**Product:** stationary three-jaw air chuck, 100 mm, with a passage through its centre

**Who needs it and why**
- A regional water utility reconditions valve seats, bushes and meter parts. Its workshops hold them on grinders, machining centres and measuring machines, and on a handling robot.
- It buys by tender, on price and upkeep. Its own fitters must be able to change seals with hand tools, using seals and screws of trade sizes.

**What it must do**
- Centre and grip round work from outside or inside, equally hard
- Grip, all jaws together: 697 N per 0.1 MPa, so 4,180 N at 0.6 MPa and 1,050 N at 0.15 MPa
- Hold this grip up to 33 mm above the face
- Travel: 1.5 mm per jaw
- Repeatability: 0.002 mm
- Payload: 20 kg, seated in the top jaws
- Pass coolant or air at up to 0.6 MPa through an opening of at least 5 mm, without changing the grip

**Limits**
- Nominal diameter 100 mm; hose fittings within 70 mm of the axis
- Height up to 75 mm without top jaws
- Mass up to 3.5 kg
- Coolant and grinding dust; greasing once a week is acceptable

**Must fit**
- Mounting plates: 60 mm boss, under 2 mm high; six M5 bolts from the front on an 89 mm circle, 30° either side of each jaw
- Stock top jaws: three 1/8 inch pins, 4 mm proud and 12.7 mm apart in a radial row, the middle one 34.3 mm from the axis when open; M5 screws midway between them
- Air: M5 ports for 6 × 4 mm tube; M7 × 1 fitting at the rear for the central passage

**Volume, cost and maker**
- 300 a year
- Works cost: €700 at most
- The maker is a small precision machine shop. It has no lapping, and no money for dies or patterns.

## Design

**What the grip asks for**

Each jaw must press with 4,180 / 3 = 1,393 N, inward or outward, 33 mm above the face. That load also tips the jaw in its guide. Force, friction and tipping therefore settle most sizes.

**Design decisions**

1. **One piston and three wedges.** A separate cylinder for each jaw would need 1,393 / 0.6 = 2,320 mm², a 54 mm bore; three do not fit in 100 mm. Bell cranks would fit, but the play of their pivots goes straight into the jaws' positions. I use a central sleeve with three inclined T-grooves. It moves all jaws together and drives them both ways without springs.

2. **A 14° wedge, for now.** A piston stroke of 6.4 mm gives 6.4 × tan 14° = 1.60 mm at the jaw, or 1.55 mm after 0.04 mm of lash. With 100 N of seal drag and friction of 0.1, each wedge gives (2,019 − 100) / 3 / tan(14° + 5.7°) = 1,790 N. At 20° it would give 1,330 N, too little even before the slide's friction. At 10° the stroke would be 9 mm. The raised sleeve already stands 0.5 mm under the cover, so the extra stroke would cost engagement or height. The grip at 0.15 MPa demands it all the same, so 14° can't stay.

3. **A 72 mm bore with 30 mm rods on both sides.** The area is π/4 × (72² − 30²) = 3,365 mm², so the thrust is 2,019 N at 0.6 MPa. Slide friction takes up to about 360 N per jaw, which leaves an estimated 1,430 N. A 70 mm bore would leave about 1,330 N. There is little room for a larger one: the housing's 79 mm socket already comes within 2.25 mm of the M5 bolt holes. Without the lower rod, opening would be about a fifth stronger than closing.

4. **Jaws that slide directly in the body.** The grip acts up to 47 mm above the wedge, and the flange bears at its ends, about 30 mm apart. Tipping alone would press each end with 1,393 × 47 / 30 ≈ 2.2 kN; the wedge's axial push of 640 N, at the jaw's inner end, eases this. The flange is 30 mm wide and 6 mm thick under a 16 mm neck. Adjustable gibs would take up wear, but they add ground strips and setting time to every chuck; the cost aim rules them out. Instead the slides are hard: the body's slot floors and roofs to 54 HRC, the jaws to 58 HRC.

5. **Sleeve and piston as two pieces.** The sleeve needs a hard case; the piston slides only on seals. One piece would put a 72 mm disc through hardening. Three M4 screws inside the hollow stem join them. When closing they carry 2,019 / 3 = 673 N each.

6. **A fixed tube through the middle.** If coolant at 0.6 MPa filled the room under the 30 mm stem, it would push the piston with up to 424 N, a fifth of its thrust. The cover therefore carries a 10 mm tube right through sleeve and piston to an M7 port at the rear. Its bore is 6 mm. A groove across the rear face vents and drains the room under the stem.

7. **Air ports between the screws.** Both ports sit at −44° from jaw 1, between a housing screw and a mounting bolt. The upper one reaches the closing chamber through an upright drilling beside the jaw slot. The lower one opens into a relief in the bore that the piston seal never reaches. There are no cables; two 6 × 4 mm tubes come from an outside regulator and four-way valve, each through a check valve beside the chuck.

8. **Grease through the top jaws' threads.** With a top jaw off, a gun feeds the slides through the outer M5 thread and the wedge through the inner one. The top jaw's screws then close both, so no nipple stands in the dust.

**Making 300 a year from bar**

Bar needs no dies or patterns, and round pieces suit the lathe.

- **Body, 42CrMo4:** turned from heat-treated bar, T-slots milled, induction-hardened, ground. The slots have 0.5 mm corner radii against quench cracks, and the hardened zones stay clear of the threads.
- **Cylinder, C45:** turned in two chuckings, drilled, bore ground.
- **Piston, stainless 303:** turned and passivated, against moisture in the air.
- **Wedge sleeve, 16MnCr5:** turned, grooves milled at a tilt, case-hardened, ground. The grooves run out into a waist, so the cutter has an exit.
- **Master jaws, 16MnCr5:** milled from flat bar, case-hardened, ground. An undercut at the neck's root frees the wheel.
- **Cover, C45:** turned in one piece with its tube, bevels milled, face ground.
- **Bought:** O-rings, screws, dowel, jaw pins, gaskets, hose fittings, and two check valves for the box.

**Assembly**

1. Press the dowel into the body and three pins into each jaw.
2. Fit the seals of sleeve and piston, then screw the two together with thread locker.
3. Put this group into the body from behind and hold it 16 mm short of its stop.
4. Slide each jaw in, 3.6 mm past flush. Funnels on the grooves catch the T-heads as the piston goes home.
5. Fit the cylinder with its seals over the piston, its spigot into the body and its hole onto the dowel. Tighten six M4 × 30 screws from the rear.
6. Pass the cover's tube down the middle. Fit its M2 screws with thread locker.
7. Fit gaskets, hose fittings and nuts. Test for leaks at 0.6 MPa and for movement at 0.15 MPa.

To change seals, the fitter vents both chambers by hand at the check valves, takes the chuck off its plate and works back from step 6 to step 2.

**Check against the brief**

- **Grip at 0.6 MPa, 33 mm up:** to be tested. The estimate is 3 × 1,430 = 4,290 N against 4,180 N. Twice the seal drag would bring it just below target. The 10° wedge lifts the estimate to 1,919 / tan 15.7° × 0.75 ≈ 5,120 N.
- **Grip at 0.15 MPa:** missed, about 900 N against 1,050 N. Seal drag takes 100 N of only 505 N of thrust. The wedge must go to 10°: 405 / 3 / tan 15.7° = 480 N per jaw, or 3 × 360 = 1,080 N even if the slide takes a quarter. Some 10 N more seal drag would use up that margin, so it is to be tested. A loss of 10 / 3,365 = 0.003 MPa in the check valve would do the same, so the regulator must be set higher by the valve's opening pressure, to bring the full 0.15 MPa to the chuck's port.
- **Equal grip inside and outside:** met in piston area; to be tested at the jaws.
- **Travel:** met at the master jaw, 1.55 mm, a margin of only 0.05 mm. That is where a chuck's travel is measured; under load 33 mm up, the jaw's play lets it tilt by up to 0.04 / 30 × 50 ≈ 0.07 mm, which leaves 1.48 mm there. With the new wedge the stroke must be 9 mm, for 9 × tan 10° − 0.04 ≈ 1.55 mm.
- **Repeatability of 0.002 mm:** missed. Ground slides keep 0.04 mm of play; only lapped fits of a few microns would get there. Will the buyer accept a coarser figure? If not, slides, wedges and the sleeve's fit in the body must be lapped outside, at a cost to be worked out, and the result measured.
- **Payload:** met for 20 kg seated with the chuck upright, 196 / 3 = 65 N on each jaw, about 3% of the 2.2 kN that tipping alone would put on each flange end. With the chuck on its side and the load's centre further out, to be tested. Held by friction of 0.1 alone at 0.6 MPa and moved at half a g, 9 kg leaves a margin of 418 / (9 × 14.7) ≈ 3.
- **Central passage:** met in the chuck itself, 6 mm against 5 mm, its pressure kept off the piston. The user's M7 fitting may narrow it, so its bore must be at least 5 mm too. If unused, the port must be plugged.
- **Size:** met as drawn. Diameter 100 mm, height 67.2 mm over the pins, fittings out to 62.7 mm from the axis, of 70 mm allowed. Lower rod, piston, sleeve seal and wedge each need the 2.6 mm of extra stroke, 10.4 mm in all, and only 75 − 67.2 = 7.8 mm are left. So the piston's disc must also move up about 5 mm, into the free room round its upper stop, for a height of about 72.6 mm, to be drawn.
- **Mass:** met as drawn, about 3 kg. With the longer stroke, to be worked out against 3.5 kg.
- **Mounting, top jaws and ports:** met. The 60 H7 register is 2 mm deep, for a boss under 2 mm; six M5 bolt holes lie on 89 mm, 30° either side of each jaw. The 1/8 inch pins stand 4 mm proud and 12.7 mm apart, the middle one at 34.3 mm when open, with M5 threads midway. The ports are M5 at the side and M7 × 1 at the rear.
- **Coolant and grinding dust:** not shown. Seals keep both out of the cylinder, but the jaw slots are open at the rim.
- **Upkeep:** met, with hand tools, O-rings and weekly greasing, for which the top jaws must come off. The small-headed M2 cover screw is the least common spare.
- **Works cost:** not costed. Bar stock, slides without gibs and bought seals serve it; the two check valves add to it. The sum for 300 a year must be worked out against €700 before release.

The wedge does not lock: without a valve close by, up to 20 kg could drop from the robot if the air failed or a tube tore. Two piloted check valves for 6 mm tube must therefore come in the box, one for each port, each opened by the other port's line and with a hand vent for the fitter. They aren't in the model's parts list yet. They must be of a type that opens with only 0.15 MPa in that line, or the jaws would stay locked at the lowest pressure. The user fixes them to the mounting plate right beside the chuck, on tubes of 100 mm at most. A tear in these last pieces would still drop the load, so nobody may be under it. The valves' holding time is to be tested.

Still open:

- The jaws have no wipers; dust is kept down only by grease. Wipers must be added at the rim, unless a run in coolant and dust shows that weekly greasing is enough.
- The upper flanks of the slots, which guide the jaws sideways, stay unhardened. If the same run wears them, they must be hardened too.
- The roots of T-heads and groove lips bear an estimated 330 MPa at full thrust, about 420 MPa at 10°, to be worked out for fatigue and tested.
- Hardening may distort the body's socket, which has only 0.02 mm of play a side. First pieces must be measured; if the socket has moved, it must be ground after hardening.

The model that follows still has the 14° wedge and the 6.4 mm stroke. It can't be released until both are put right, the works cost is worked out and the repeatability is settled, by the buyer's consent or by lapping.

design.py (build123d, millimetres) builds the pieces and their assembly, and ends with product, the parts list, where each made piece names the folder of its shop programs. Its other words: bodies: what moves as one, the first standing still; joins: how the copies of a body hold; joints: a tree, each at 0 in the pose drawn; stops: copies that meet at the end of a range; loops: pins that close a linkage; order: each copy with the way it comes from, and how far; show: about six seconds of the product at work; stands: false if it is held, hung or bolted down; mounted: what a wall, door or bench holds; carries: the load of its use; yearly: how many are made in a year; spec: the ratings, loads, sizes and flows of such a product; drives: what moves each axis; tools: tool points with their payload.

FILE: design.py
"""Stationary three-jaw air chuck, 100 mm, with a through hole: a double-acting piston moves a wedge sleeve, which moves three master jaws."""

from math import asin, cos, degrees, pi, radians, sin, tan

from build123d import *


# Housing
OUTER_D = 100
CYLINDER_H = 31
BODY_H = 32
HEIGHT = CYLINDER_H + BODY_H
RIM_CHAMFER = 0.4
SEAM_CHAMFER = 0.3
EDGE = 0.2  # broken edges of slots, jaws and holes
LEAD = 0.5  # lead-in of bores and spigots
SEAL_LEAD = 1  # the 30 degree lead-in that an O-ring passes
SEAL_LEAD_RISE = SEAL_LEAD * tan(radians(30))
PLAY = 0.04

# Mounting face: six M5 cap screws (ISO 4762) on PCD 89, register 60 H7
BOLT_CIRCLE = 89
BOLT_ANGLES = range(30, 360, 60)
BOLT_HOLE_D = 5.5
BOLT_BORE_D, BOLT_BORE_DEPTH = 9, 6.5
REGISTER_D, REGISTER_DEPTH = 60, 2
DRAIN_W, DRAIN_DEPTH, DRAIN_ANGLE = 5, 3, 105  # vents and drains the room under the stem

# Joint between the tiers
SPIGOT_D, SPIGOT_H = 79, 6
ROOM_DEPTH = 7
BOSS_D, BOSS_Z = 40, 1.5  # the piston's upper stop, and its height above the joint
HOUSING_SCREW_ANGLES = range(0, 360, 60)
HOUSING_SCREW_L = 30
HOUSING_BORE_DEPTH = 7
DOWEL_D, DOWEL_L, DOWEL_PROUD, DOWEL_ANGLE = 4, 10, 4, 135
DOWEL_SLIP_D, DOWEL_SLIP_DEPTH = 4.1, 6
DOWEL_PRESS = 0.02

# Tapped holes: thread, pitch, tap drill, depth of thread, depth of drill
M4_TAP = (4, 0.7, 3.3, 7.5, 10)
JAW_TAP = (5, 0.8, 4.2, 10, 13)
PORT_TAP = (5, 0.8, 4.2, 5, 7)
COVER_TAP = (2, 0.4, 1.6, 4.5, 6)
DRILL_POINT = 140
M4_CLEAR_D, M4_BORE_D = 4.5, 8

# Air cylinder
BORE_D = 72
ROD_D = 30
STEM_HOLE_D = 30.3  # stem and piston touch only their seals: the sleeve alone guides them
FLOOR_Z = 14.5
RELIEF_D, RELIEF_BOTTOM, RELIEF_TOP = 78, 15, 20.5
PISTON_D, PISTON_H = 71.7, 8
PISTON_Z = CYLINDER_H + BOSS_Z  # its top, with the jaws open
PISTON_STROKE = 6.4
HUB_D, HUB_END = 36, PISTON_Z - FLOOR_Z - PISTON_STROKE  # the hub stops on the cylinder's floor
STEM_END = 23  # below the piston's top
HOLLOW_D, PISTON_WEB = 26, 6
SOCKET_DEPTH = 5
PISTON_SCREW_CIRCLE, PISTON_SCREW_L = 18, 12

# O-rings: bore, cord, groove's root diameter, groove's width, its middle on the piece that carries it
# Those that slide are squeezed 10 to 13 per cent, for little drag; still ones 20 to 25
PISTON_SEAL = (66, 3, 66.6, 4, -3.5)  # stays above the relief at the stroke's end
ROD_SEAL = (29.5, 2, 33.5, 2.65, 12.2)
HOUSING_SEAL = (76, 2, 76, 2.65, CYLINDER_H + SPIGOT_H / 2)
SLEEVE_SEAL = (26, 2, 26.5, 2.65, 13.8)  # runs in the body, below the slots
SOCKET_SEAL = (*SLEEVE_SEAL[:2], 26.8, 2.65, 2.6)  # the same ring, still, in the piston's socket
TUBE_SEAL = (10, 1.5, 12.6, 2, 13.5)

# Ports: M5 x 0.8, for 6 x 4 tube, each on a flat milled across the side
PORT_ANGLE = -44
UPPER_PORT, LOWER_PORT = 11.5, 11  # above and below the joint
PORT_FLAT_H, PORT_FACE_R = 9, 49.7
AIRWAY_D = 2.5
AIRWAY_R = 32  # of the upright drilling into the upper chamber

# Jaws and their T-slots
JAW_ANGLES = (0, 120, 240)
BETWEEN_JAWS = tuple(a + 60 for a in JAW_ANGLES)
JAW_STROKE = 1.5  # rated: 3 on the diameter
NECK_W, NECK_H = 16, 13
FLANGE_W, FLANGE_H = 30, 6
FLANGE_GAP = 0.3
CORNER_RADIUS = 0.5  # in the slots' corners and the jaw's step, against cracks in the quench
ROOF_CHAMFER = 0.4  # clears the root of the jaw's neck
UNDERCUT_H, UNDERCUT_DEPTH, UNDERCUT_SILL = 0.9, 0.3, 0.1  # grinding relief at the root of the jaw's neck
SLOT_H = NECK_H + FLANGE_H
SLOT_Z = HEIGHT - SLOT_H
JAW_PROUD = 0.2  # a bolted top jaw clears body and cover
JAW_H = SLOT_H + JAW_PROUD
JAW_FACE_R = 19
PIN_D, PIN_L, PIN_PROUD = 3.18, 9.5, 4  # ASME B18.8.2 dowel, 1/8 x 3/8 inch
PIN_PRESS = 0.01  # in ground holes; more could crack the hardened wall at the outer pin
PIN_PITCH, MIDDLE_PIN_R = 12.7, 34.3
PIN_RADII = [MIDDLE_PIN_R + k * PIN_PITCH for k in (-1, 0, 1)]
JAW_TAP_RADII = [MIDDLE_PIN_R + k * PIN_PITCH / 2 for k in (-1, 1)]
PIN_CROWN = 0.7
REAM_RUN_OUT = 2  # pin holes go so much deeper than their pins

# The flange bears on its ends, so none of their edges is sharp
END_CHAMFER = 0.3  # outer end, against floor and roof
END_CHAMFER_Y = 9  # the upper one runs out beside the neck
NOSE_LEAD = 0.8  # inner end: a 30 degree lead-in on neck and flange
HEEL_R, HEEL_LIFT = 19.5, 0.5  # within this radius the underside stands off the floor, behind a 30 degree ramp
HEEL_RAMP = HEEL_LIFT / tan(radians(30))

# Grease ways: with its top jaw off, a gun with an M5 nozzle feeds a jaw's slides by the outer thread and its wedge by the inner; the top jaw's screws shut both
GREASE_D, GREASE_DEPTH = 2, 0.5  # holes and round-bottomed grooves
GREASE_Y, GREASE_FROM, GREASE_TO = 11.5, 24, 44
WEDGE_FEED_D, WEDGE_FEED_AT, WEDGE_FEED_L = 1.8, 12.5, 17.5  # down the wedge's face, and square to it

# Cover
COVER_D, COVER_H, COVER_GAP = 38, 3, 0.05
CENTRE_HOLE_D = 6
NOTCH_R, NOTCH_LAND = 14.4, 0.4
COVER_SCREW_CIRCLE, COVER_SCREW_L = 34, 6
COVER_HEAD_D, COVER_SINK_D, COVER_CLEAR_D = 3, 3.1, 2.2
TUBE_D, TUBE_L, TUBE_WAY_D = 10, 57, 10.4  # right through sleeve and piston, so that its pressure bears on neither
TUBE_LEAD = SEAM_CHAMFER / tan(radians(30))
CENTRE_PORT_D, CENTRE_PORT_PITCH, CENTRE_PORT_DEPTH = 7, 1, 7  # M7 x 1 air port; the fitting's gasket seals on the tube's end
STEP_GAP = 0.3  # between the cover and the jaw's step under it
JAW_STEP_Z = SLOT_H - COVER_H - STEP_GAP

# Wedge
WEDGE_ANGLE = 14
WEDGE_R = 6.5  # of the groove's floor at the sleeve's top
WEDGE_H = 10  # the grooved part of the sleeve: the wall behind a lip is 2.3 at its thinnest, and at full thrust the roots of lips and T-head bear about 330 MPa
GROOVE_W, GROOVE_H, GROOVE_RADIUS, MOUTH_W = 10, 2.8, 0.8, 5
GROOVE_LEAD = 0.8  # a 45 degree funnel round each groove's upper end
FUNNEL_W = GROOVE_H / cos(radians(WEDGE_ANGLE))
FUNNEL_R = WEDGE_R + GROOVE_LEAD * tan(radians(WEDGE_ANGLE)) + FUNNEL_W / 2
FUNNEL = [((FUNNEL_R, (FUNNEL_W - GROOVE_W) / 2), (FUNNEL_R, (GROOVE_W - FUNNEL_W) / 2), FUNNEL_W),  # from, to and width, across the groove and out through its mouth
          ((WEDGE_R + MOUTH_W / 2 + LEAD, 0), (ROD_D / 2 + 1, 0), MOUTH_W)]
HEAD_W, HEAD_START, HEAD_LEAD = 8.4, 1.8, 0.4  # the jaw's T-head begins so far down the slope, clear of the cover's tube
WEB_W, WEB_RADIUS = 4, 0.5
NOSE_L = 8.5  # T-head and web, square to the wedge
WAIST_D, WAIST_H, WAIST_RADIUS = 17, 5.5, 1  # the grooves run out in it, and it stores grease
SLEEVE_Z = PISTON_Z - SOCKET_DEPTH
SLEEVE_H = 32
WAIST_Z = SLEEVE_H - WEDGE_H - WAIST_H
WEDGE_TOP = SLEEVE_Z + SLEEVE_H - SLOT_Z  # above the slots' floor
JAW_TRAVEL = PISTON_STROKE * tan(radians(WEDGE_ANGLE))  # the rated stroke, the wedge's lash and a little to spare
SLEEVE_DRAWN_BACK, JAW_PUSHED_IN = 16, 3.6  # in assembly: each T-head then stands over its funnel, with 0.7 to spare either way

# Hose fitting
GASKET_D, GASKET_H = 7.5, 0.5
FITTING_THREAD_L, FITTING_AF, FITTING_HEX_H = 4, 7, 3
NUT_THREAD_D, NUT_PITCH, NUT_THREAD_L = 7, 0.5, 4
BARB_D, BARB_END = 4.4, 12.5
NUT_D, NUT_L, NUT_HOLE_D, NUT_GAP = 9, 8.5, 6.2, 0.3
KNURL_COUNT = 28

# At 0.6 MPa the seals take about 100 N of 2019; with a friction of 0.1 a wedge gives 1790 N, and the slide leaves 1430 N or more at full reach: 1394 are rated
# At 0.15 MPa the seals' share is larger, and the three jaws together grip with about 900 N
MAX_BAR = 6
PISTON_AREA = pi / 4 * (BORE_D**2 - ROD_D**2)
THRUST = PISTON_AREA * MAX_BAR / 10
GRIP = 697 * MAX_BAR
REACH = 33  # of the grip point above the face
PAYLOAD = 20  # kg, seated in the top jaws; hanging by friction of 0.1 alone, 9 kg leaves a margin of three

UP = (Align.CENTER, Align.CENTER, Align.MIN)


def polar(circle, angles, z=0):
    return [(circle / 2 * cos(radians(a)), circle / 2 * sin(radians(a)), z) for a in angles]


def port_plane(z):
    """On a port's flat, its z pointing out of the chuck."""
    at = polar(2 * PORT_FACE_R, [PORT_ANGLE], z)[0]
    return Plane(at, x_dir=(0, 0, 1), z_dir=(at[0], at[1], 0))


def wedge_plane(top, angle=0):
    """A groove's floor: from its upper edge at height top, x runs down the slope and z stands out of it."""
    a = radians(WEDGE_ANGLE)
    return Plane(Rot(0, 0, angle) * Plane((WEDGE_R, 0, top), x_dir=(sin(a), 0, -cos(a)), z_dir=(cos(a), 0, sin(a))).location)


def down_slope(drop, out=0):
    """How far down the wedge's slope a point lies that is drop below the sleeve's top and stands out from the groove's floor."""
    a = radians(WEDGE_ANGLE)
    return (drop + out * sin(a)) / cos(a)


def turned(outline):
    """The solid that an outline of (radius, z) sweeps about z."""
    with BuildPart() as solid:
        with BuildSketch(Plane.XZ):
            Polygon(*outline, align=None)
        revolve(axis=Axis.Z)
    return solid.part


def drilled(d, depth, mouth=0):
    """A blind hole below z = 0, with the drill's point and a chamfered mouth."""
    point = d / 2 / tan(radians(DRILL_POINT / 2))
    return turned([(0, 0), (d / 2 + mouth, 0), *([(d / 2, -mouth)] if mouth else []), (d / 2, -depth), (0, -depth - point)])


def tapped(tap):
    """A blind tapped hole below z = 0."""
    d, _, drill_d, depth, drill_depth = tap
    point = drill_d / 2 / tan(radians(DRILL_POINT / 2))
    return turned([(0, 0), (d / 2 + 0.1, 0), (d / 2, -0.1), (d / 2, -depth), (drill_d / 2, -depth), (drill_d / 2, -drill_depth), (0, -drill_depth - point)])


def seal_groove(seal, face_d):
    """The ring that an O-ring's groove takes out of a shaft or bore of face_d."""
    _, _, root_d, width, z = seal
    open_r = face_d / 2 + (0.5 if face_d > root_d else -0.5)
    return turned([(root_d / 2, z - width / 2), (open_r, z - width / 2), (open_r, z + width / 2), (root_d / 2, z + width / 2)])


def port(reach_r):
    """The flat at z = 0, and thread and airway below it, as far in as the radius reach_r."""
    with BuildPart() as hole:
        Box(PORT_FLAT_H, 2 * PORT_FLAT_H, 1, align=UP)
        add(tapped(PORT_TAP))
        add(drilled(AIRWAY_D, PORT_FACE_R - reach_r))
    return hole.part


def grease_groove(length):
    """What a ball cutter sweeps along x, about the origin, to leave a groove below z = 0."""
    centre = (0, 0, GREASE_D / 2 - GREASE_DEPTH)
    with BuildPart() as groove:
        with BuildSketch(Plane(centre)):
            SlotCenterToCenter(length, GREASE_D)
            split(bisect_by=Plane.XZ)
        revolve(axis=Axis(centre, (1, 0, 0)))
    return groove.part


def make_body():
    """Upper tier; z = 0 is the joint face."""
    r, rod, room = OUTER_D / 2, ROD_D / 2, SPIGOT_D / 2
    seat_z, roof_z, floor_z = BODY_H - COVER_H, BODY_H - NECK_H, BODY_H - SLOT_H
    with BuildPart() as body:
        add(turned([
            (rod + SEAL_LEAD_RISE, BOSS_Z), (BOSS_D / 2, BOSS_Z), (BOSS_D / 2, ROOM_DEPTH), (room, ROOM_DEPTH), (room, SEAL_LEAD), (room + SEAL_LEAD_RISE, 0),
            (r - SEAM_CHAMFER, 0), (r, SEAM_CHAMFER), (r, BODY_H - RIM_CHAMFER), (r - RIM_CHAMFER, BODY_H),
            (COVER_D / 2, BODY_H), (COVER_D / 2, seat_z), (rod + SEAM_CHAMFER, seat_z), (rod, seat_z - SEAM_CHAMFER), (rod, BOSS_Z + SEAL_LEAD)]))

        # T-slots
        neck, flange = NECK_W / 2, FLANGE_W / 2 + FLANGE_GAP
        for angle in JAW_ANGLES:
            with BuildSketch(Plane.YZ.rotated((0, 0, angle))):
                half = [(flange, floor_z), (flange, roof_z), (neck + ROOF_CHAMFER, roof_z), (neck, roof_z + ROOF_CHAMFER), (neck, BODY_H - EDGE), (neck + EDGE, BODY_H)]
                Polygon(*half, *[(-y, z) for y, z in reversed(half)], align=None)
            extrude(amount=OUTER_D, mode=Mode.SUBTRACT)
        sides = body.faces().filter_by(GeomType.PLANE).filter_by_position(Axis.Z, floor_z + 1, roof_z - 1)
        fillet([edge for side in sides for edge in side.edges().filter_by(Plane.XY)], CORNER_RADIUS)

        # From the face: mounting holes and the cover's threads
        with Locations(*polar(BOLT_CIRCLE, BOLT_ANGLES, BODY_H)):
            CounterBoreHole(BOLT_HOLE_D / 2, BOLT_BORE_D / 2, BOLT_BORE_DEPTH)
            CounterSinkHole(BOLT_HOLE_D / 2, BOLT_BORE_D / 2 + EDGE, counter_sink_angle=90)
        with Locations(*polar(COVER_SCREW_CIRCLE, BETWEEN_JAWS, seat_z)):
            add(tapped(COVER_TAP), mode=Mode.SUBTRACT)

        # From the joint: housing threads, dowel hole and the upright airway
        with Locations(*polar(BOLT_CIRCLE, HOUSING_SCREW_ANGLES)):
            add(tapped(M4_TAP), rotation=(180, 0, 0), mode=Mode.SUBTRACT)
        with Locations(*polar(BOLT_CIRCLE, [DOWEL_ANGLE])):
            add(drilled(DOWEL_D - DOWEL_PRESS, DOWEL_L - DOWEL_PROUD + REAM_RUN_OUT, EDGE), rotation=(180, 0, 0), mode=Mode.SUBTRACT)
        with Locations(*polar(2 * AIRWAY_R, [PORT_ANGLE])):
            add(drilled(AIRWAY_D, UPPER_PORT + AIRWAY_D), rotation=(180, 0, 0), mode=Mode.SUBTRACT)

        # Closing port
        with Locations(port_plane(UPPER_PORT)):
            add(port(AIRWAY_R - AIRWAY_D), mode=Mode.SUBTRACT)
    return body.part


def make_cylinder():
    """Lower tier; z = 0 is the rear face."""
    r, stem, bore, spigot = OUTER_D / 2, STEM_HOLE_D / 2, BORE_D / 2, (SPIGOT_D - PLAY) / 2
    register, top = REGISTER_D / 2, CYLINDER_H + SPIGOT_H
    with BuildPart() as cylinder:
        add(turned([
            (stem + LEAD, REGISTER_DEPTH), (register, REGISTER_DEPTH), (register, SEAM_CHAMFER), (register + SEAM_CHAMFER, 0),
            (r - RIM_CHAMFER, 0), (r, RIM_CHAMFER), (r, CYLINDER_H - SEAM_CHAMFER), (r - SEAM_CHAMFER, CYLINDER_H),
            (spigot, CYLINDER_H), (spigot, top - SEAL_LEAD), (spigot - SEAL_LEAD_RISE, top), (bore + SEAL_LEAD_RISE, top), (bore, top - SEAL_LEAD),
            (bore, RELIEF_TOP), (RELIEF_D / 2, RELIEF_TOP), (RELIEF_D / 2, RELIEF_BOTTOM), (bore, RELIEF_BOTTOM), (bore, FLOOR_Z),
            (stem + SEAM_CHAMFER, FLOOR_Z), (stem, FLOOR_Z - SEAM_CHAMFER), (stem, REGISTER_DEPTH + LEAD)]))
        add(seal_groove(ROD_SEAL, STEM_HOLE_D), mode=Mode.SUBTRACT)
        add(seal_groove(HOUSING_SEAL, SPIGOT_D), mode=Mode.SUBTRACT)

        # Mounting holes, housing screws and the dowel's hole
        with Locations(*polar(BOLT_CIRCLE, BOLT_ANGLES)):
            Hole(BOLT_HOLE_D / 2)
        with Locations(*[Location(p, (180, 0, 0)) for p in polar(BOLT_CIRCLE, HOUSING_SCREW_ANGLES)]):
            CounterBoreHole(M4_CLEAR_D / 2, M4_BORE_D / 2, HOUSING_BORE_DEPTH)
            CounterSinkHole(M4_CLEAR_D / 2, M4_BORE_D / 2 + EDGE, counter_sink_angle=90)
        with Locations(*polar(BOLT_CIRCLE, [DOWEL_ANGLE], CYLINDER_H)):
            add(drilled(DOWEL_SLIP_D, DOWEL_SLIP_DEPTH, EDGE), mode=Mode.SUBTRACT)

        # Drain across the rear face, deeper than the register
        with Locations(Rot(0, 0, DRAIN_ANGLE)):
            Box(OUTER_D, DRAIN_W, DRAIN_DEPTH, align=(Align.MIN, Align.CENTER, Align.MIN), mode=Mode.SUBTRACT)

        # Opening port, into the relief below the seal's path
        with Locations(port_plane(CYLINDER_H - LOWER_PORT)):
            add(port(BORE_D / 2 + 1), mode=Mode.SUBTRACT)
    return cylinder.part


def make_piston():
    """Piston with its stop hub and hollow stem; z = 0 is its top"""
    r, hub, stem, hollow, socket = PISTON_D / 2, HUB_D / 2, (ROD_D - PLAY) / 2, HOLLOW_D / 2, ROD_D / 2
    ceiling = -SOCKET_DEPTH - PISTON_WEB
    with BuildPart() as piston:
        add(turned([
            (TUBE_WAY_D / 2, -SOCKET_DEPTH), (socket, -SOCKET_DEPTH), (socket, -SEAL_LEAD), (socket + SEAL_LEAD_RISE, 0),
            (r - LEAD, 0), (r, -LEAD), (r, LEAD - PISTON_H), (r - LEAD, -PISTON_H), (hub, -PISTON_H),
            (hub, SEAM_CHAMFER - HUB_END), (hub - SEAM_CHAMFER, -HUB_END), (stem, -HUB_END), (stem, SEAL_LEAD - STEM_END), (stem - SEAL_LEAD_RISE, -STEM_END),
            (hollow + SEAM_CHAMFER, -STEM_END), (hollow, SEAM_CHAMFER - STEM_END), (hollow, ceiling), (TUBE_WAY_D / 2, ceiling)]))
        add(seal_groove(PISTON_SEAL, PISTON_D), mode=Mode.SUBTRACT)
        with Locations(*polar(PISTON_SCREW_CIRCLE, BETWEEN_JAWS)):
            Hole(M4_CLEAR_D / 2)
    return piston.part


def make_wedge_sleeve():
    """Upper piston rod, with three inclined T-grooves above its waist; z = 0 is the end that stands in the piston"""
    r, bore, waist_top = (ROD_D - PLAY) / 2, TUBE_WAY_D / 2, WAIST_Z + WAIST_H
    with BuildPart() as sleeve:
        add(turned([
            (bore, 0), (r - SEAM_CHAMFER, 0), (r, SEAM_CHAMFER), (r, WAIST_Z - SEAM_CHAMFER), (r - SEAM_CHAMFER, WAIST_Z), (r - SEAM_CHAMFER, waist_top), (r, waist_top + SEAM_CHAMFER),
            (r, SLEEVE_H - LEAD), (r - LEAD, SLEEVE_H), (bore + SEAM_CHAMFER, SLEEVE_H), (bore, SLEEVE_H - SEAM_CHAMFER)]))
        with BuildSketch(Plane.XZ):
            with Locations((WAIST_D / 2, WAIST_Z)):
                RectangleRounded(ROD_D, WAIST_H, WAIST_RADIUS, align=Align.MIN)
        revolve(axis=Axis.Z, mode=Mode.SUBTRACT)
        for seal in (SOCKET_SEAL, SLEEVE_SEAL):
            add(seal_groove(seal, ROD_D), mode=Mode.SUBTRACT)
        add(seal_groove(TUBE_SEAL, TUBE_WAY_D), mode=Mode.SUBTRACT)

        # T-grooves with rounded roots, each with its funnel
        for angle in JAW_ANGLES:
            wedge = wedge_plane(SLEEVE_H, angle)
            with BuildSketch(Plane(wedge.origin, x_dir=wedge.y_dir, z_dir=wedge.x_dir)):
                RectangleRounded(GROOVE_W, GROOVE_H, GROOVE_RADIUS, align=(Align.CENTER, Align.MIN))
                Rectangle(MOUTH_W, ROD_D / 2, align=(Align.CENTER, Align.MIN))
            extrude(amount=WEDGE_H + WAIST_H / 2, both=True, mode=Mode.SUBTRACT)
            for start, end, width in FUNNEL:
                with BuildSketch(Plane.XY.offset(SLEEVE_H).rotated((0, 0, angle))):
                    SlotArc(Edge.make_line(start, end), width + 2 * GROOVE_LEAD)
                extrude(amount=-1.5 * GROOVE_LEAD, taper=45, mode=Mode.SUBTRACT)

        with Locations(*polar(PISTON_SCREW_CIRCLE, BETWEEN_JAWS)):
            add(tapped(M4_TAP), rotation=(180, 0, 0), mode=Mode.SUBTRACT)
    return sleeve.part


def make_master_jaw():
    """As it stands when open: the origin lies on the chuck's axis, at the height of the slot's floor."""
    r, gap = OUTER_D / 2, PLAY / 2
    neck, flange, shoulder, heel = NECK_W / 2 - gap, FLANGE_W / 2, FLANGE_H - gap, gap + HEEL_LIFT
    wedge = wedge_plane(WEDGE_TOP)
    with BuildPart() as jaw:
        with BuildSketch(Plane.YZ):
            half = [(flange - EDGE, gap), (flange, gap + EDGE), (flange, shoulder - EDGE), (flange - EDGE, shoulder),
                    (neck, shoulder), (neck, shoulder + UNDERCUT_SILL), (neck - UNDERCUT_DEPTH, shoulder + UNDERCUT_SILL), (neck - UNDERCUT_DEPTH, shoulder + UNDERCUT_H),
                    (neck, shoulder + UNDERCUT_H), (neck, JAW_H - EDGE), (neck - EDGE, JAW_H)]
            Polygon(*half, *[(-y, z) for y, z in reversed(half)], align=None)
        extrude(amount=r)

        # The outer end follows the body's curve; the inner end steps down under the cover and up off the floor
        add(turned([(0, 0), (r - END_CHAMFER - gap, 0), (r, END_CHAMFER + gap), (r, JAW_H - RIM_CHAMFER), (r - RIM_CHAMFER, JAW_H), (0, JAW_H)]), mode=Mode.INTERSECT)
        for side in (1, -1):
            with BuildSketch(Plane.XZ.rotated((0, 0, side * degrees(asin(END_CHAMFER_Y / r))))):
                Polygon((r - 2 * END_CHAMFER, shoulder + END_CHAMFER), (r + END_CHAMFER, shoulder - 2 * END_CHAMFER), (r + END_CHAMFER, shoulder + END_CHAMFER), align=None)
            revolve(axis=Axis((0, 0, 0), (0, 0, side)), revolution_arc=30, mode=Mode.SUBTRACT)
        with BuildSketch(Plane.XZ):
            with Locations((0, JAW_STEP_Z)):
                RectangleRounded(2 * JAW_FACE_R, SLOT_H, CORNER_RADIUS, align=(Align.CENTER, Align.MIN))
            Polygon((0, gap), (HEEL_R + HEEL_RAMP, gap), (HEEL_R, heel), (0, heel), align=None)
        extrude(amount=FLANGE_W, both=True, mode=Mode.SUBTRACT)

        # Inclined T-head on a web with rounded roots
        head, web, back = HEAD_W / 2, WEB_W / 2, GROOVE_H - gap
        with BuildSketch(Plane(wedge.origin, x_dir=wedge.y_dir, z_dir=wedge.x_dir)) as around:
            half = [(head - HEAD_LEAD, gap), (head, gap + HEAD_LEAD), (head, back), (web, back), (web, NOSE_L), (FLANGE_W, NOSE_L), (FLANGE_W, -SLOT_H)]
            Polygon(*half, *[(-y, z) for y, z in reversed(half)], align=None)
            fillet(around.vertices().sort_by(lambda v: abs(v.X))[:4], WEB_RADIUS)
        extrude(amount=2 * SLOT_H, both=True, mode=Mode.SUBTRACT)
        foot = down_slope(WEDGE_TOP - heel)
        with BuildSketch(Plane(wedge.origin, x_dir=wedge.x_dir, z_dir=-wedge.y_dir)):
            Polygon((HEAD_START, -1), (HEAD_START, NOSE_L), (-SLOT_H, NOSE_L), (-SLOT_H, -1), align=None)
            Polygon((foot - HEAD_LEAD, 0), (foot + 1, 0), (foot + 1, HEAD_LEAD + 1), align=None)
        extrude(amount=head + 1, both=True, mode=Mode.SUBTRACT)

        # Lead-in on the neck's sides and the flange's top
        with BuildSketch(wedge.offset(NOSE_L + NOSE_LEAD)):
            with Locations(*[(down_slope(WEDGE_TOP - shoulder, NOSE_L + NOSE_LEAD), side * (neck + NECK_W / 2)) for side in (1, -1)]):
                Rectangle(SLOT_H, NECK_W, align=(Align.MAX, Align.CENTER))
        extrude(amount=-2 * NOSE_LEAD, taper=-30, mode=Mode.SUBTRACT)

        # Top jaw interface: three 1/8 inch pins and two M5 threads at 1/4 inch pitch
        with Locations(*[(x, 0, JAW_H) for x in PIN_RADII]):
            add(drilled(PIN_D - PIN_PRESS, PIN_L - PIN_PROUD + REAM_RUN_OUT, EDGE), mode=Mode.SUBTRACT)
        with Locations(*[(x, 0, JAW_H) for x in JAW_TAP_RADII]):
            add(tapped(JAW_TAP), mode=Mode.SUBTRACT)

        # Grease ways: from the outer thread down, across and up through the flange; from the inner one to the wedge
        feed_x, middle, lengthwise = JAW_TAP_RADII[1], (GREASE_FROM + GREASE_TO) / 2, grease_groove(GREASE_TO - GREASE_FROM)
        with Locations(*[(feed_x, y) for y in (-GREASE_Y, 0, GREASE_Y)]):
            Hole(GREASE_D / 2)
        with Locations(*[(middle, y, shoulder) for y in (-GREASE_Y, GREASE_Y)]):
            add(lengthwise, mode=Mode.SUBTRACT)
        with Locations(*[(middle, y, gap) for y in (-GREASE_Y, 0, GREASE_Y)]):
            add(lengthwise, rotation=(180, 0, 0), mode=Mode.SUBTRACT)
        with Locations((feed_x, 0, gap)):
            add(grease_groove(2 * GREASE_Y - GREASE_DEPTH), rotation=(180, 0, 90), mode=Mode.SUBTRACT)
        with Locations(wedge.location * Pos(WEDGE_FEED_AT, 0, 0)):
            add(drilled(WEDGE_FEED_D, WEDGE_FEED_L), rotation=(180, 0, 0), mode=Mode.SUBTRACT)
    return jaw.part


def make_cover():
    """Centre cover; z = 0 is the face that it rests on. Its tube brings coolant or air from a port at the rear"""
    r, hole, tube, thread = COVER_D / 2 - COVER_GAP, CENTRE_HOLE_D / 2, TUBE_D / 2, CENTRE_PORT_D / 2
    notch_end = NOTCH_R + COVER_H - NOTCH_LAND
    with BuildPart() as cover:
        add(turned([
            (hole, CENTRE_PORT_DEPTH - TUBE_L), (thread, CENTRE_PORT_DEPTH - TUBE_L), (thread, -TUBE_L),
            (tube - SEAM_CHAMFER, -TUBE_L), (tube, TUBE_LEAD - TUBE_L), (tube, 0), (r - SEAM_CHAMFER, 0), (r, SEAM_CHAMFER),
            (r, COVER_H - EDGE / 2), (r - EDGE / 2, COVER_H), (hole + EDGE, COVER_H), (hole, COVER_H - EDGE)]))
        for angle in JAW_ANGLES:
            with BuildSketch(Plane.XZ.rotated((0, 0, angle))):
                Polygon((NOTCH_R, COVER_H), (notch_end, NOTCH_LAND), (notch_end - NOTCH_LAND, 0), (COVER_D, 0), (COVER_D, COVER_H), align=None)
            extrude(amount=NECK_W / 2, both=True, mode=Mode.SUBTRACT)
        with Locations(*polar(COVER_SCREW_CIRCLE, BETWEEN_JAWS, COVER_H)):
            CounterSinkHole(COVER_CLEAR_D / 2, COVER_SINK_D / 2, counter_sink_angle=90)
    return cover.part


def make_fitting():
    """Bought hose fitting; z = 0 is the face that bears on its gasket."""
    thread, nut_thread, barb, bore = PORT_TAP[0] / 2, NUT_THREAD_D / 2, BARB_D / 2, AIRWAY_D / 2
    corner, thread_end = FITTING_AF / 2 / cos(radians(30)), FITTING_HEX_H + NUT_THREAD_L
    with BuildPart() as fitting:
        with BuildSketch():
            RegularPolygon(FITTING_AF / 2, 6, major_radius=False, rotation=15)
        extrude(amount=FITTING_HEX_H)
        add(turned([(0, 0), (corner - 0.6, 0), (corner + 0.1, 0.4), (corner + 0.1, FITTING_HEX_H - 0.4), (corner - 0.6, FITTING_HEX_H), (0, FITTING_HEX_H)]), mode=Mode.INTERSECT)
        add(turned([
            (0, -FITTING_THREAD_L), (thread - 0.4, -FITTING_THREAD_L), (thread, 0.4 - FITTING_THREAD_L), (thread, 1), (nut_thread - 0.1, 1), (nut_thread - 0.1, FITTING_HEX_H + NUT_GAP),
            (nut_thread, FITTING_HEX_H + NUT_GAP), (nut_thread, thread_end), (barb - 0.3, thread_end), (barb - 0.3, BARB_END - 3), (barb, BARB_END - 2.5),
            (barb, BARB_END - 0.8), (barb - 0.5, BARB_END), (0, BARB_END)]))
        Hole(bore)
    return fitting.part


def make_fitting_nut():
    """Its knurled cap nut; z = 0 is the threaded end."""
    r, thread, hole = NUT_D / 2, NUT_THREAD_D / 2, NUT_HOLE_D / 2
    with BuildPart() as nut:
        add(turned([(thread, 0), (r - 0.3, 0), (r, 0.3), (r, NUT_L - 0.7), (r - 0.7, NUT_L), (hole, NUT_L), (hole, NUT_L - 1.5), (thread, NUT_L - 2.5)]))
        with BuildSketch():
            with PolarLocations(r, KNURL_COUNT):
                Rectangle(0.4, 0.4, rotation=45)
        extrude(amount=NUT_L, mode=Mode.SUBTRACT)
    return nut.part


def make_gasket():
    with BuildPart() as gasket:
        Cylinder(GASKET_D / 2, GASKET_H, align=UP)
        Hole(PORT_TAP[0] / 2)
    return gasket.part


def make_cover_screw():
    """JCIS 10-70 countersunk M2, with the small head and a cross recess; z = 0 is its top."""
    r, head = COVER_TAP[0] / 2, COVER_HEAD_D / 2
    with BuildPart() as screw:
        add(turned([(0, 0), (head, 0), (r, r - head), (r, 0.2 - COVER_SCREW_L), (r - 0.2, -COVER_SCREW_L), (0, -COVER_SCREW_L)]))
        for angle in (0, 90):
            with BuildSketch(Plane.XZ.rotated((0, 0, angle))):
                Polygon((-0.9, 0), (-0.3, -0.9), (0.3, -0.9), (0.9, 0), align=None)
            extrude(amount=0.2, both=True, mode=Mode.SUBTRACT)
    return screw.part


def make_cap_screw(length):
    """ISO 4762 M4."""
    with BuildPart() as screw:
        add(turned([(0, 4), (3.15, 4), (3.5, 3.6), (3.5, 0), (2, 0), (2, 0.5 - length), (1.55, -length), (0, -length)]))
        with BuildSketch(Plane.XY.offset(4)):
            RegularPolygon(1.5, 6, major_radius=False)
        extrude(amount=-2.2, mode=Mode.SUBTRACT)
    return screw.part


def make_dowel(d, length):
    with BuildPart() as dowel:
        Cylinder(d / 2, length, align=UP)
        chamfer(dowel.edges().filter_by(GeomType.CIRCLE), d / 10)
    return dowel.part


def make_jaw_pin():
    """A dowel with its crowned end up."""
    with BuildPart() as pin:
        Cylinder(PIN_D / 2, PIN_L, align=UP)
        chamfer(pin.edges().sort_by(Axis.Z)[0], PIN_D / 10)
        fillet(pin.edges().sort_by(Axis.Z)[-1], PIN_CROWN)
    return pin.part


def make_o_ring(seal):
    bore, cord = seal[:2]
    with BuildPart() as ring:
        Torus((bore + cord) / 2, cord / 2)
    return ring.part


if __name__ == "__main__":
    jaw, pin, sleeve_seal = make_master_jaw(), make_jaw_pin(), make_o_ring(SLEEVE_SEAL)
    fitting, nut, gasket, cover_screw = make_fitting(), make_fitting_nut(), make_gasket(), make_cover_screw()
    housing_screw, piston_screw = make_cap_screw(HOUSING_SCREW_L), make_cap_screw(PISTON_SCREW_L)
    ports = [port_plane(z).location for z in (CYLINDER_H + UPPER_PORT, CYLINDER_H - LOWER_PORT)]
    assembly = Compound(children=[
        Location((0, 0, CYLINDER_H)) * make_body(),  # Body-1
        Location((0, 0, 0)) * make_cylinder(),  # Cylinder-1
        Location((0, 0, PISTON_Z)) * make_piston(),  # Piston-1
        Location((0, 0, SLEEVE_Z)) * make_wedge_sleeve(),  # Wedge sleeve-1
        *[Location((0, 0, SLOT_Z), (0, 0, a)) * jaw for a in JAW_ANGLES],  # Master jaw
        *[Rot(0, 0, a) * Pos(x, 0, SLOT_Z + JAW_H + PIN_PROUD - PIN_L) * pin for a in JAW_ANGLES for x in PIN_RADII],  # Jaw pin
        Location((0, 0, HEIGHT - COVER_H)) * make_cover(),  # Cover-1
        *[Location(p) * cover_screw for p in polar(COVER_SCREW_CIRCLE, BETWEEN_JAWS, HEIGHT - (COVER_SINK_D - COVER_HEAD_D) / 2)],  # Cover screw
        *[Location(p, (180, 0, 0)) * housing_screw for p in polar(BOLT_CIRCLE, HOUSING_SCREW_ANGLES, HOUSING_BORE_DEPTH)],  # Housing screw
        *[Location(p, (180, 0, 0)) * piston_screw for p in polar(PISTON_SCREW_CIRCLE, BETWEEN_JAWS, SLEEVE_Z - PISTON_WEB)],  # Piston screw
        Location(polar(BOLT_CIRCLE, [DOWEL_ANGLE], CYLINDER_H - DOWEL_PROUD)[0]) * make_dowel(DOWEL_D, DOWEL_L),  # Housing dowel-1
        Location((0, 0, PISTON_Z + PISTON_SEAL[4])) * make_o_ring(PISTON_SEAL),  # Piston seal-1
        Location((0, 0, ROD_SEAL[4])) * make_o_ring(ROD_SEAL),  # Rod seal-1
        Location((0, 0, HOUSING_SEAL[4])) * make_o_ring(HOUSING_SEAL),  # Housing seal-1
        Location((0, 0, SLEEVE_Z + SOCKET_SEAL[4])) * sleeve_seal,  # Sleeve seal-1
        Location((0, 0, SLEEVE_Z + SLEEVE_SEAL[4])) * sleeve_seal,  # Sleeve seal-2
        Location((0, 0, SLEEVE_Z + TUBE_SEAL[4])) * make_o_ring(TUBE_SEAL),  # Tube seal-1
        *[at * gasket for at in ports],  # Port gasket
        *[at * Pos(0, 0, GASKET_H) * fitting for at in ports],  # Air fitting
        *[at * Pos(0, 0, GASKET_H + FITTING_HEX_H + NUT_GAP) * nut for at in ports],  # Fitting nut
    ])


def copies(name, count, first=1):
    return [f"{name}-{k}" for k in range(first, first + count)]


def o_ring(seal):
    return {"bought": f"ORING {seal[0]}x{seal[1]}", "material": "rubber NBR"}


def radial(angle):
    return list(polar(2, [angle])[0])


def jaw_pins(k):
    return copies("Jaw pin", 3, 3 * k - 2)


def jaw_slide(k, angle):
    at = polar(2 * MIDDLE_PIN_R, [angle], SLOT_Z + FLANGE_H)[0]
    return {"name": f"jaw {k}", "type": "slide", "on": "frame", "moves": f"jaw {k}", "at": at, "axis": radial(angle), "range": [-JAW_TRAVEL, 0]}


def wedge_loop(k, angle):
    """A jaw's T-head in the sleeve's inclined groove."""
    wedge = wedge_plane(SLEEVE_Z + SLEEVE_H, angle)
    at = wedge.from_local_coords(((HEAD_START + WEDGE_H) / 2, 0, GROOVE_H / 2))
    return {"type": "slot", "between": ["piston", f"jaw {k}"], "at": list(at), "axis": list(wedge.y_dir), "along": list(wedge.x_dir)}


def couple_jaw(k, angle):
    """With the piston held back, a jaw slides in past its place, where those before it wait. Its last move is the piston's return, whose wedges push the jaws out to their places."""
    aside = {c: [0, 0, -SLEEVE_DRAWN_BACK] for c in PISTON}
    aside |= {c: polar(-2 * JAW_PUSHED_IN, [a])[0] for j, a in JAWS if j < k for c in (f"Master jaw-{j}", *jaw_pins(j))}
    return {"put": [f"@jaw {k}"], "path": [polar(2 * move, [angle])[0] for move in (-JAW_PUSHED_IN, OUTER_D / 2)], "aside": aside}


def air_way(port_z, chamber_z):
    """From the tip of a fitting to the far side of its chamber."""
    mouth, chamber = polar(2 * (PORT_FACE_R + BARB_END), [PORT_ANGLE], port_z)[0], polar(2 * AIRWAY_R, [PORT_ANGLE + 180], chamber_z)[0]
    return {"of": "air", "bar": MAX_BAR, "in": mouth, "out": chamber, "bore": 2}


JAWS = list(enumerate(JAW_ANGLES, 1))
PISTON = ["Piston-1", "Wedge sleeve-1", "Piston seal-1", *copies("Sleeve seal", 2), "Tube seal-1", *copies("Piston screw", 3)]
HOSE_FITTING = "hose fitting M5 for 6 x 4 tube, with knurled cap nut"
PORT_WAY = radial(PORT_ANGLE)

product = {
    "name": "Stationary three-jaw air chuck, 100 mm",
    "yearly": 300,
    "pieces": {
        # Tiers, jaws and cover are bare steel, oiled, and ground outside but for the jaws' ends and the cover's bevels
        # The floors and roofs of the body's slots, and its bore beside them, are hardened to 54 HRC, clear of every thread; jaws and sleeve to 58
        "Body": {"folder": "body", "material": "alloy steel 42CrMo4", "finish": "steel"},
        "Cylinder": {"folder": "cylinder", "material": "steel C45", "finish": "steel"},
        "Piston": {"folder": "piston", "material": "stainless steel 303", "finish": "stainless steel"},
        "Wedge sleeve": {"folder": "wedge_sleeve", "material": "case-hardening steel 16MnCr5", "finish": "steel"},
        "Master jaw": {"folder": "master_jaw", "material": "case-hardening steel 16MnCr5", "finish": "steel"},
        "Cover": {"folder": "cover", "material": "steel C45", "finish": "steel"},
        "Jaw pin": {"bought": "hardened dowel pin ASME B18.8.2, 1/8 x 3/8 inch", "material": "hardened steel", "finish": "steel", "grams": 0.6},
        "Housing dowel": {"bought": f"ISO2338 {DOWEL_D}x{DOWEL_L}"},
        "Housing screw": {"bought": f"ISO4762 M4x{HOUSING_SCREW_L}"},
        "Piston screw": {"bought": f"ISO4762 M4x{PISTON_SCREW_L}"},
        "Cover screw": {"bought": f"countersunk cross-recess screw JCIS 10-70 M2x{COVER_SCREW_L}", "material": "steel", "finish": "nickel", "grams": 0.15,
                        "threads": [{"male": True, "d": COVER_TAP[0], "pitch": COVER_TAP[1], "from": [0, 0, -0.5], "to": [0, 0, -COVER_SCREW_L]}]},
        "Piston seal": o_ring(PISTON_SEAL),
        "Rod seal": o_ring(ROD_SEAL),
        "Housing seal": o_ring(HOUSING_SEAL),
        "Sleeve seal": o_ring(SLEEVE_SEAL),
        "Tube seal": o_ring(TUBE_SEAL),
        "Port gasket": {"bought": "M5 sealing washer, NBR-faced steel", "material": "steel", "finish": "steel", "grams": 0.1},
        "Air fitting": {"bought": HOSE_FITTING, "material": "brass", "finish": "nickel", "grams": 3.5,
                        "threads": [{"male": True, "d": PORT_TAP[0], "pitch": PORT_TAP[1], "from": [0, 0, 0], "to": [0, 0, -FITTING_THREAD_L]},
                                    {"male": True, "d": NUT_THREAD_D, "pitch": NUT_PITCH, "from": [0, 0, FITTING_HEX_H + NUT_GAP], "to": [0, 0, FITTING_HEX_H + NUT_THREAD_L]}]},
        "Fitting nut": {"bought": "knurled cap nut M7 x 0.5 of the hose fitting", "material": "brass", "finish": "nickel", "grams": 1.5,
                        "threads": [{"male": False, "d": NUT_THREAD_D, "pitch": NUT_PITCH, "from": [0, 0, 0], "to": [0, 0, NUT_THREAD_L + 1]}]},
    },
    "bodies": {
        "frame": ["Body-1", "Cylinder-1"],
        "piston": PISTON,
        **{f"jaw {k}": [f"Master jaw-{k}", *jaw_pins(k)] for k, _ in JAWS},
    },
    "joins": [["Housing dowel-1", "Body-1", "press"], *[[p, f"Master jaw-{k}", "press"] for k, _ in JAWS for p in jaw_pins(k)]],
    "joints": [
        {"name": "piston", "type": "slide", "on": "frame", "moves": "piston", "at": [0, 0, PISTON_Z], "axis": [0, 0, 1], "range": [-PISTON_STROKE, 0]},
        *[jaw_slide(k, a) for k, a in JAWS],
    ],
    "stops": [{"joint": "piston", "at": 0, "between": ["Piston-1", "Body-1"]}, {"joint": "piston", "at": -PISTON_STROKE, "between": ["Piston-1", "Cylinder-1"]}],
    "loops": [wedge_loop(k, a) for k, a in JAWS],
    "drives": [{"joint": "piston", "by": ["Cylinder-1", "Piston-1"], "rated": round(THRUST), "peak": round(THRUST), "speed": 30, "brake": False}],
    "tools": [{"on": "Body-1", "at": [0, 0, HEIGHT + REACH], "payload_kg": PAYLOAD}],
    "stands": False,
    "mounted": ["Cylinder-1"],  # by the user's six M5 bolts
    # Slides and wedges go in with lithium grease NLGI 2 with MoS2, and get more through the jaws at each change of top jaws, or weekly
    # O-rings and their bores take a PTFE-filled pneumatic grease, NLGI 1, that suits NBR
    "order": [
        {"put": ["Body-1"]},
        {"put": ["Housing dowel-1"], "from": [0, 0, -1], "travel": 15},
        {"group": "sleeve", "steps": [{"put": ["Wedge sleeve-1"]}, {"put": ["Tube seal-1"], "from": [0, 0, -1], "travel": 20},
                                      {"put": ["Sleeve seal-2"], "from": [0, 0, -1], "travel": 20}, {"put": ["Sleeve seal-1"], "from": [0, 0, -1], "travel": 10}]},
        {"group": "piston", "steps": [{"put": ["Piston-1"]}, {"put": ["Piston seal-1"], "from": [0, 0, 1], "travel": 10},
                                      {"put": ["@sleeve"], "from": [0, 0, 1], "travel": 15}, {"put": copies("Piston screw", 3), "from": [0, 0, -1], "travel": 30}]},
        {"put": ["@piston"], "from": [0, 0, -1], "travel": 40},
        *[step for k, a in JAWS for step in (
            {"group": f"jaw {k}", "steps": [{"put": [f"Master jaw-{k}"]}, {"put": jaw_pins(k), "from": [0, 0, 1], "travel": 15}]}, couple_jaw(k, a))],
        {"group": "cylinder", "steps": [{"put": ["Cylinder-1"]}, {"put": ["Rod seal-1"], "from": [0, 0, -1], "travel": 15},
                                        {"put": ["Housing seal-1"], "from": [0, 0, 1], "travel": 10}]},
        {"put": ["@cylinder"], "from": [0, 0, -1], "travel": 40},
        {"put": copies("Housing screw", 6), "from": [0, 0, -1], "travel": 40},
        {"put": ["Cover-1"], "from": [0, 0, 1], "travel": 70},
        {"put": copies("Cover screw", 3), "from": [0, 0, 1], "travel": 12},
        {"put": copies("Port gasket", 2), "from": PORT_WAY, "travel": 10},
        {"put": copies("Air fitting", 2), "from": PORT_WAY, "travel": 12},
        {"put": copies("Fitting nut", 2), "from": PORT_WAY, "travel": 15},
    ],
    "show": [{"move": {"piston": z}, "seconds": 1} for z in (-PISTON_STROKE, 0) * 3],
    "carries": [{"on": copies("Master jaw", 3), "newtons": PAYLOAD * 10}],
    "spec": {
        "size": [OUTER_D, OUTER_D, SLOT_Z + JAW_H + PIN_PROUD],  # without the fittings
        "grams": 3030,
        "mates": [["Body-1", f"PCD {BOLT_CIRCLE}"], ["Cylinder-1", f"PCD {BOLT_CIRCLE}"], ["Master jaw-1", "M5"], ["Cover-1", f"M{CENTRE_PORT_D}"]],
        "work": [{"drive": "piston", "by": "fluid", "out": f"jaw {k}", "travel": JAW_STROKE, "newtons": round(GRIP / 3), "rated": round(THRUST)} for k, _ in JAWS],
        "loads": [{"in": "Cylinder-1", "bar": MAX_BAR}, {"in": "Body-1", "bar": MAX_BAR}, {"joint": "piston", "newtons": round(THRUST)},
                  *[{"on": f"Master jaw-{k}", "newtons": round(GRIP / 3), "way": radial(a), "at": polar(2 * MIDDLE_PIN_R, [a], HEIGHT + REACH)[0]} for k, a in JAWS]],
        # Air, 0.15 to 0.6 MPa, from an outside four-way valve: the upper fitting closes the jaws, the lower one opens them
        # The wedge does not lock: a check valve in the supply must hold the grip if the air fails
        # Blow-off air or coolant comes by a fitting in the tube's port, through a hole in the mounting plate, and leaves the grip as it is
        "flows": [air_way(CYLINDER_H + UPPER_PORT, PISTON_Z + 3), air_way(CYLINDER_H - LOWER_PORT, RELIEF_BOTTOM + 3),
                  {"of": "air", "bar": MAX_BAR, "in": [0, 0, HEIGHT - COVER_H - TUBE_L + 1], "out": [0, 0, HEIGHT - 1], "bore": 5}],
    },
}
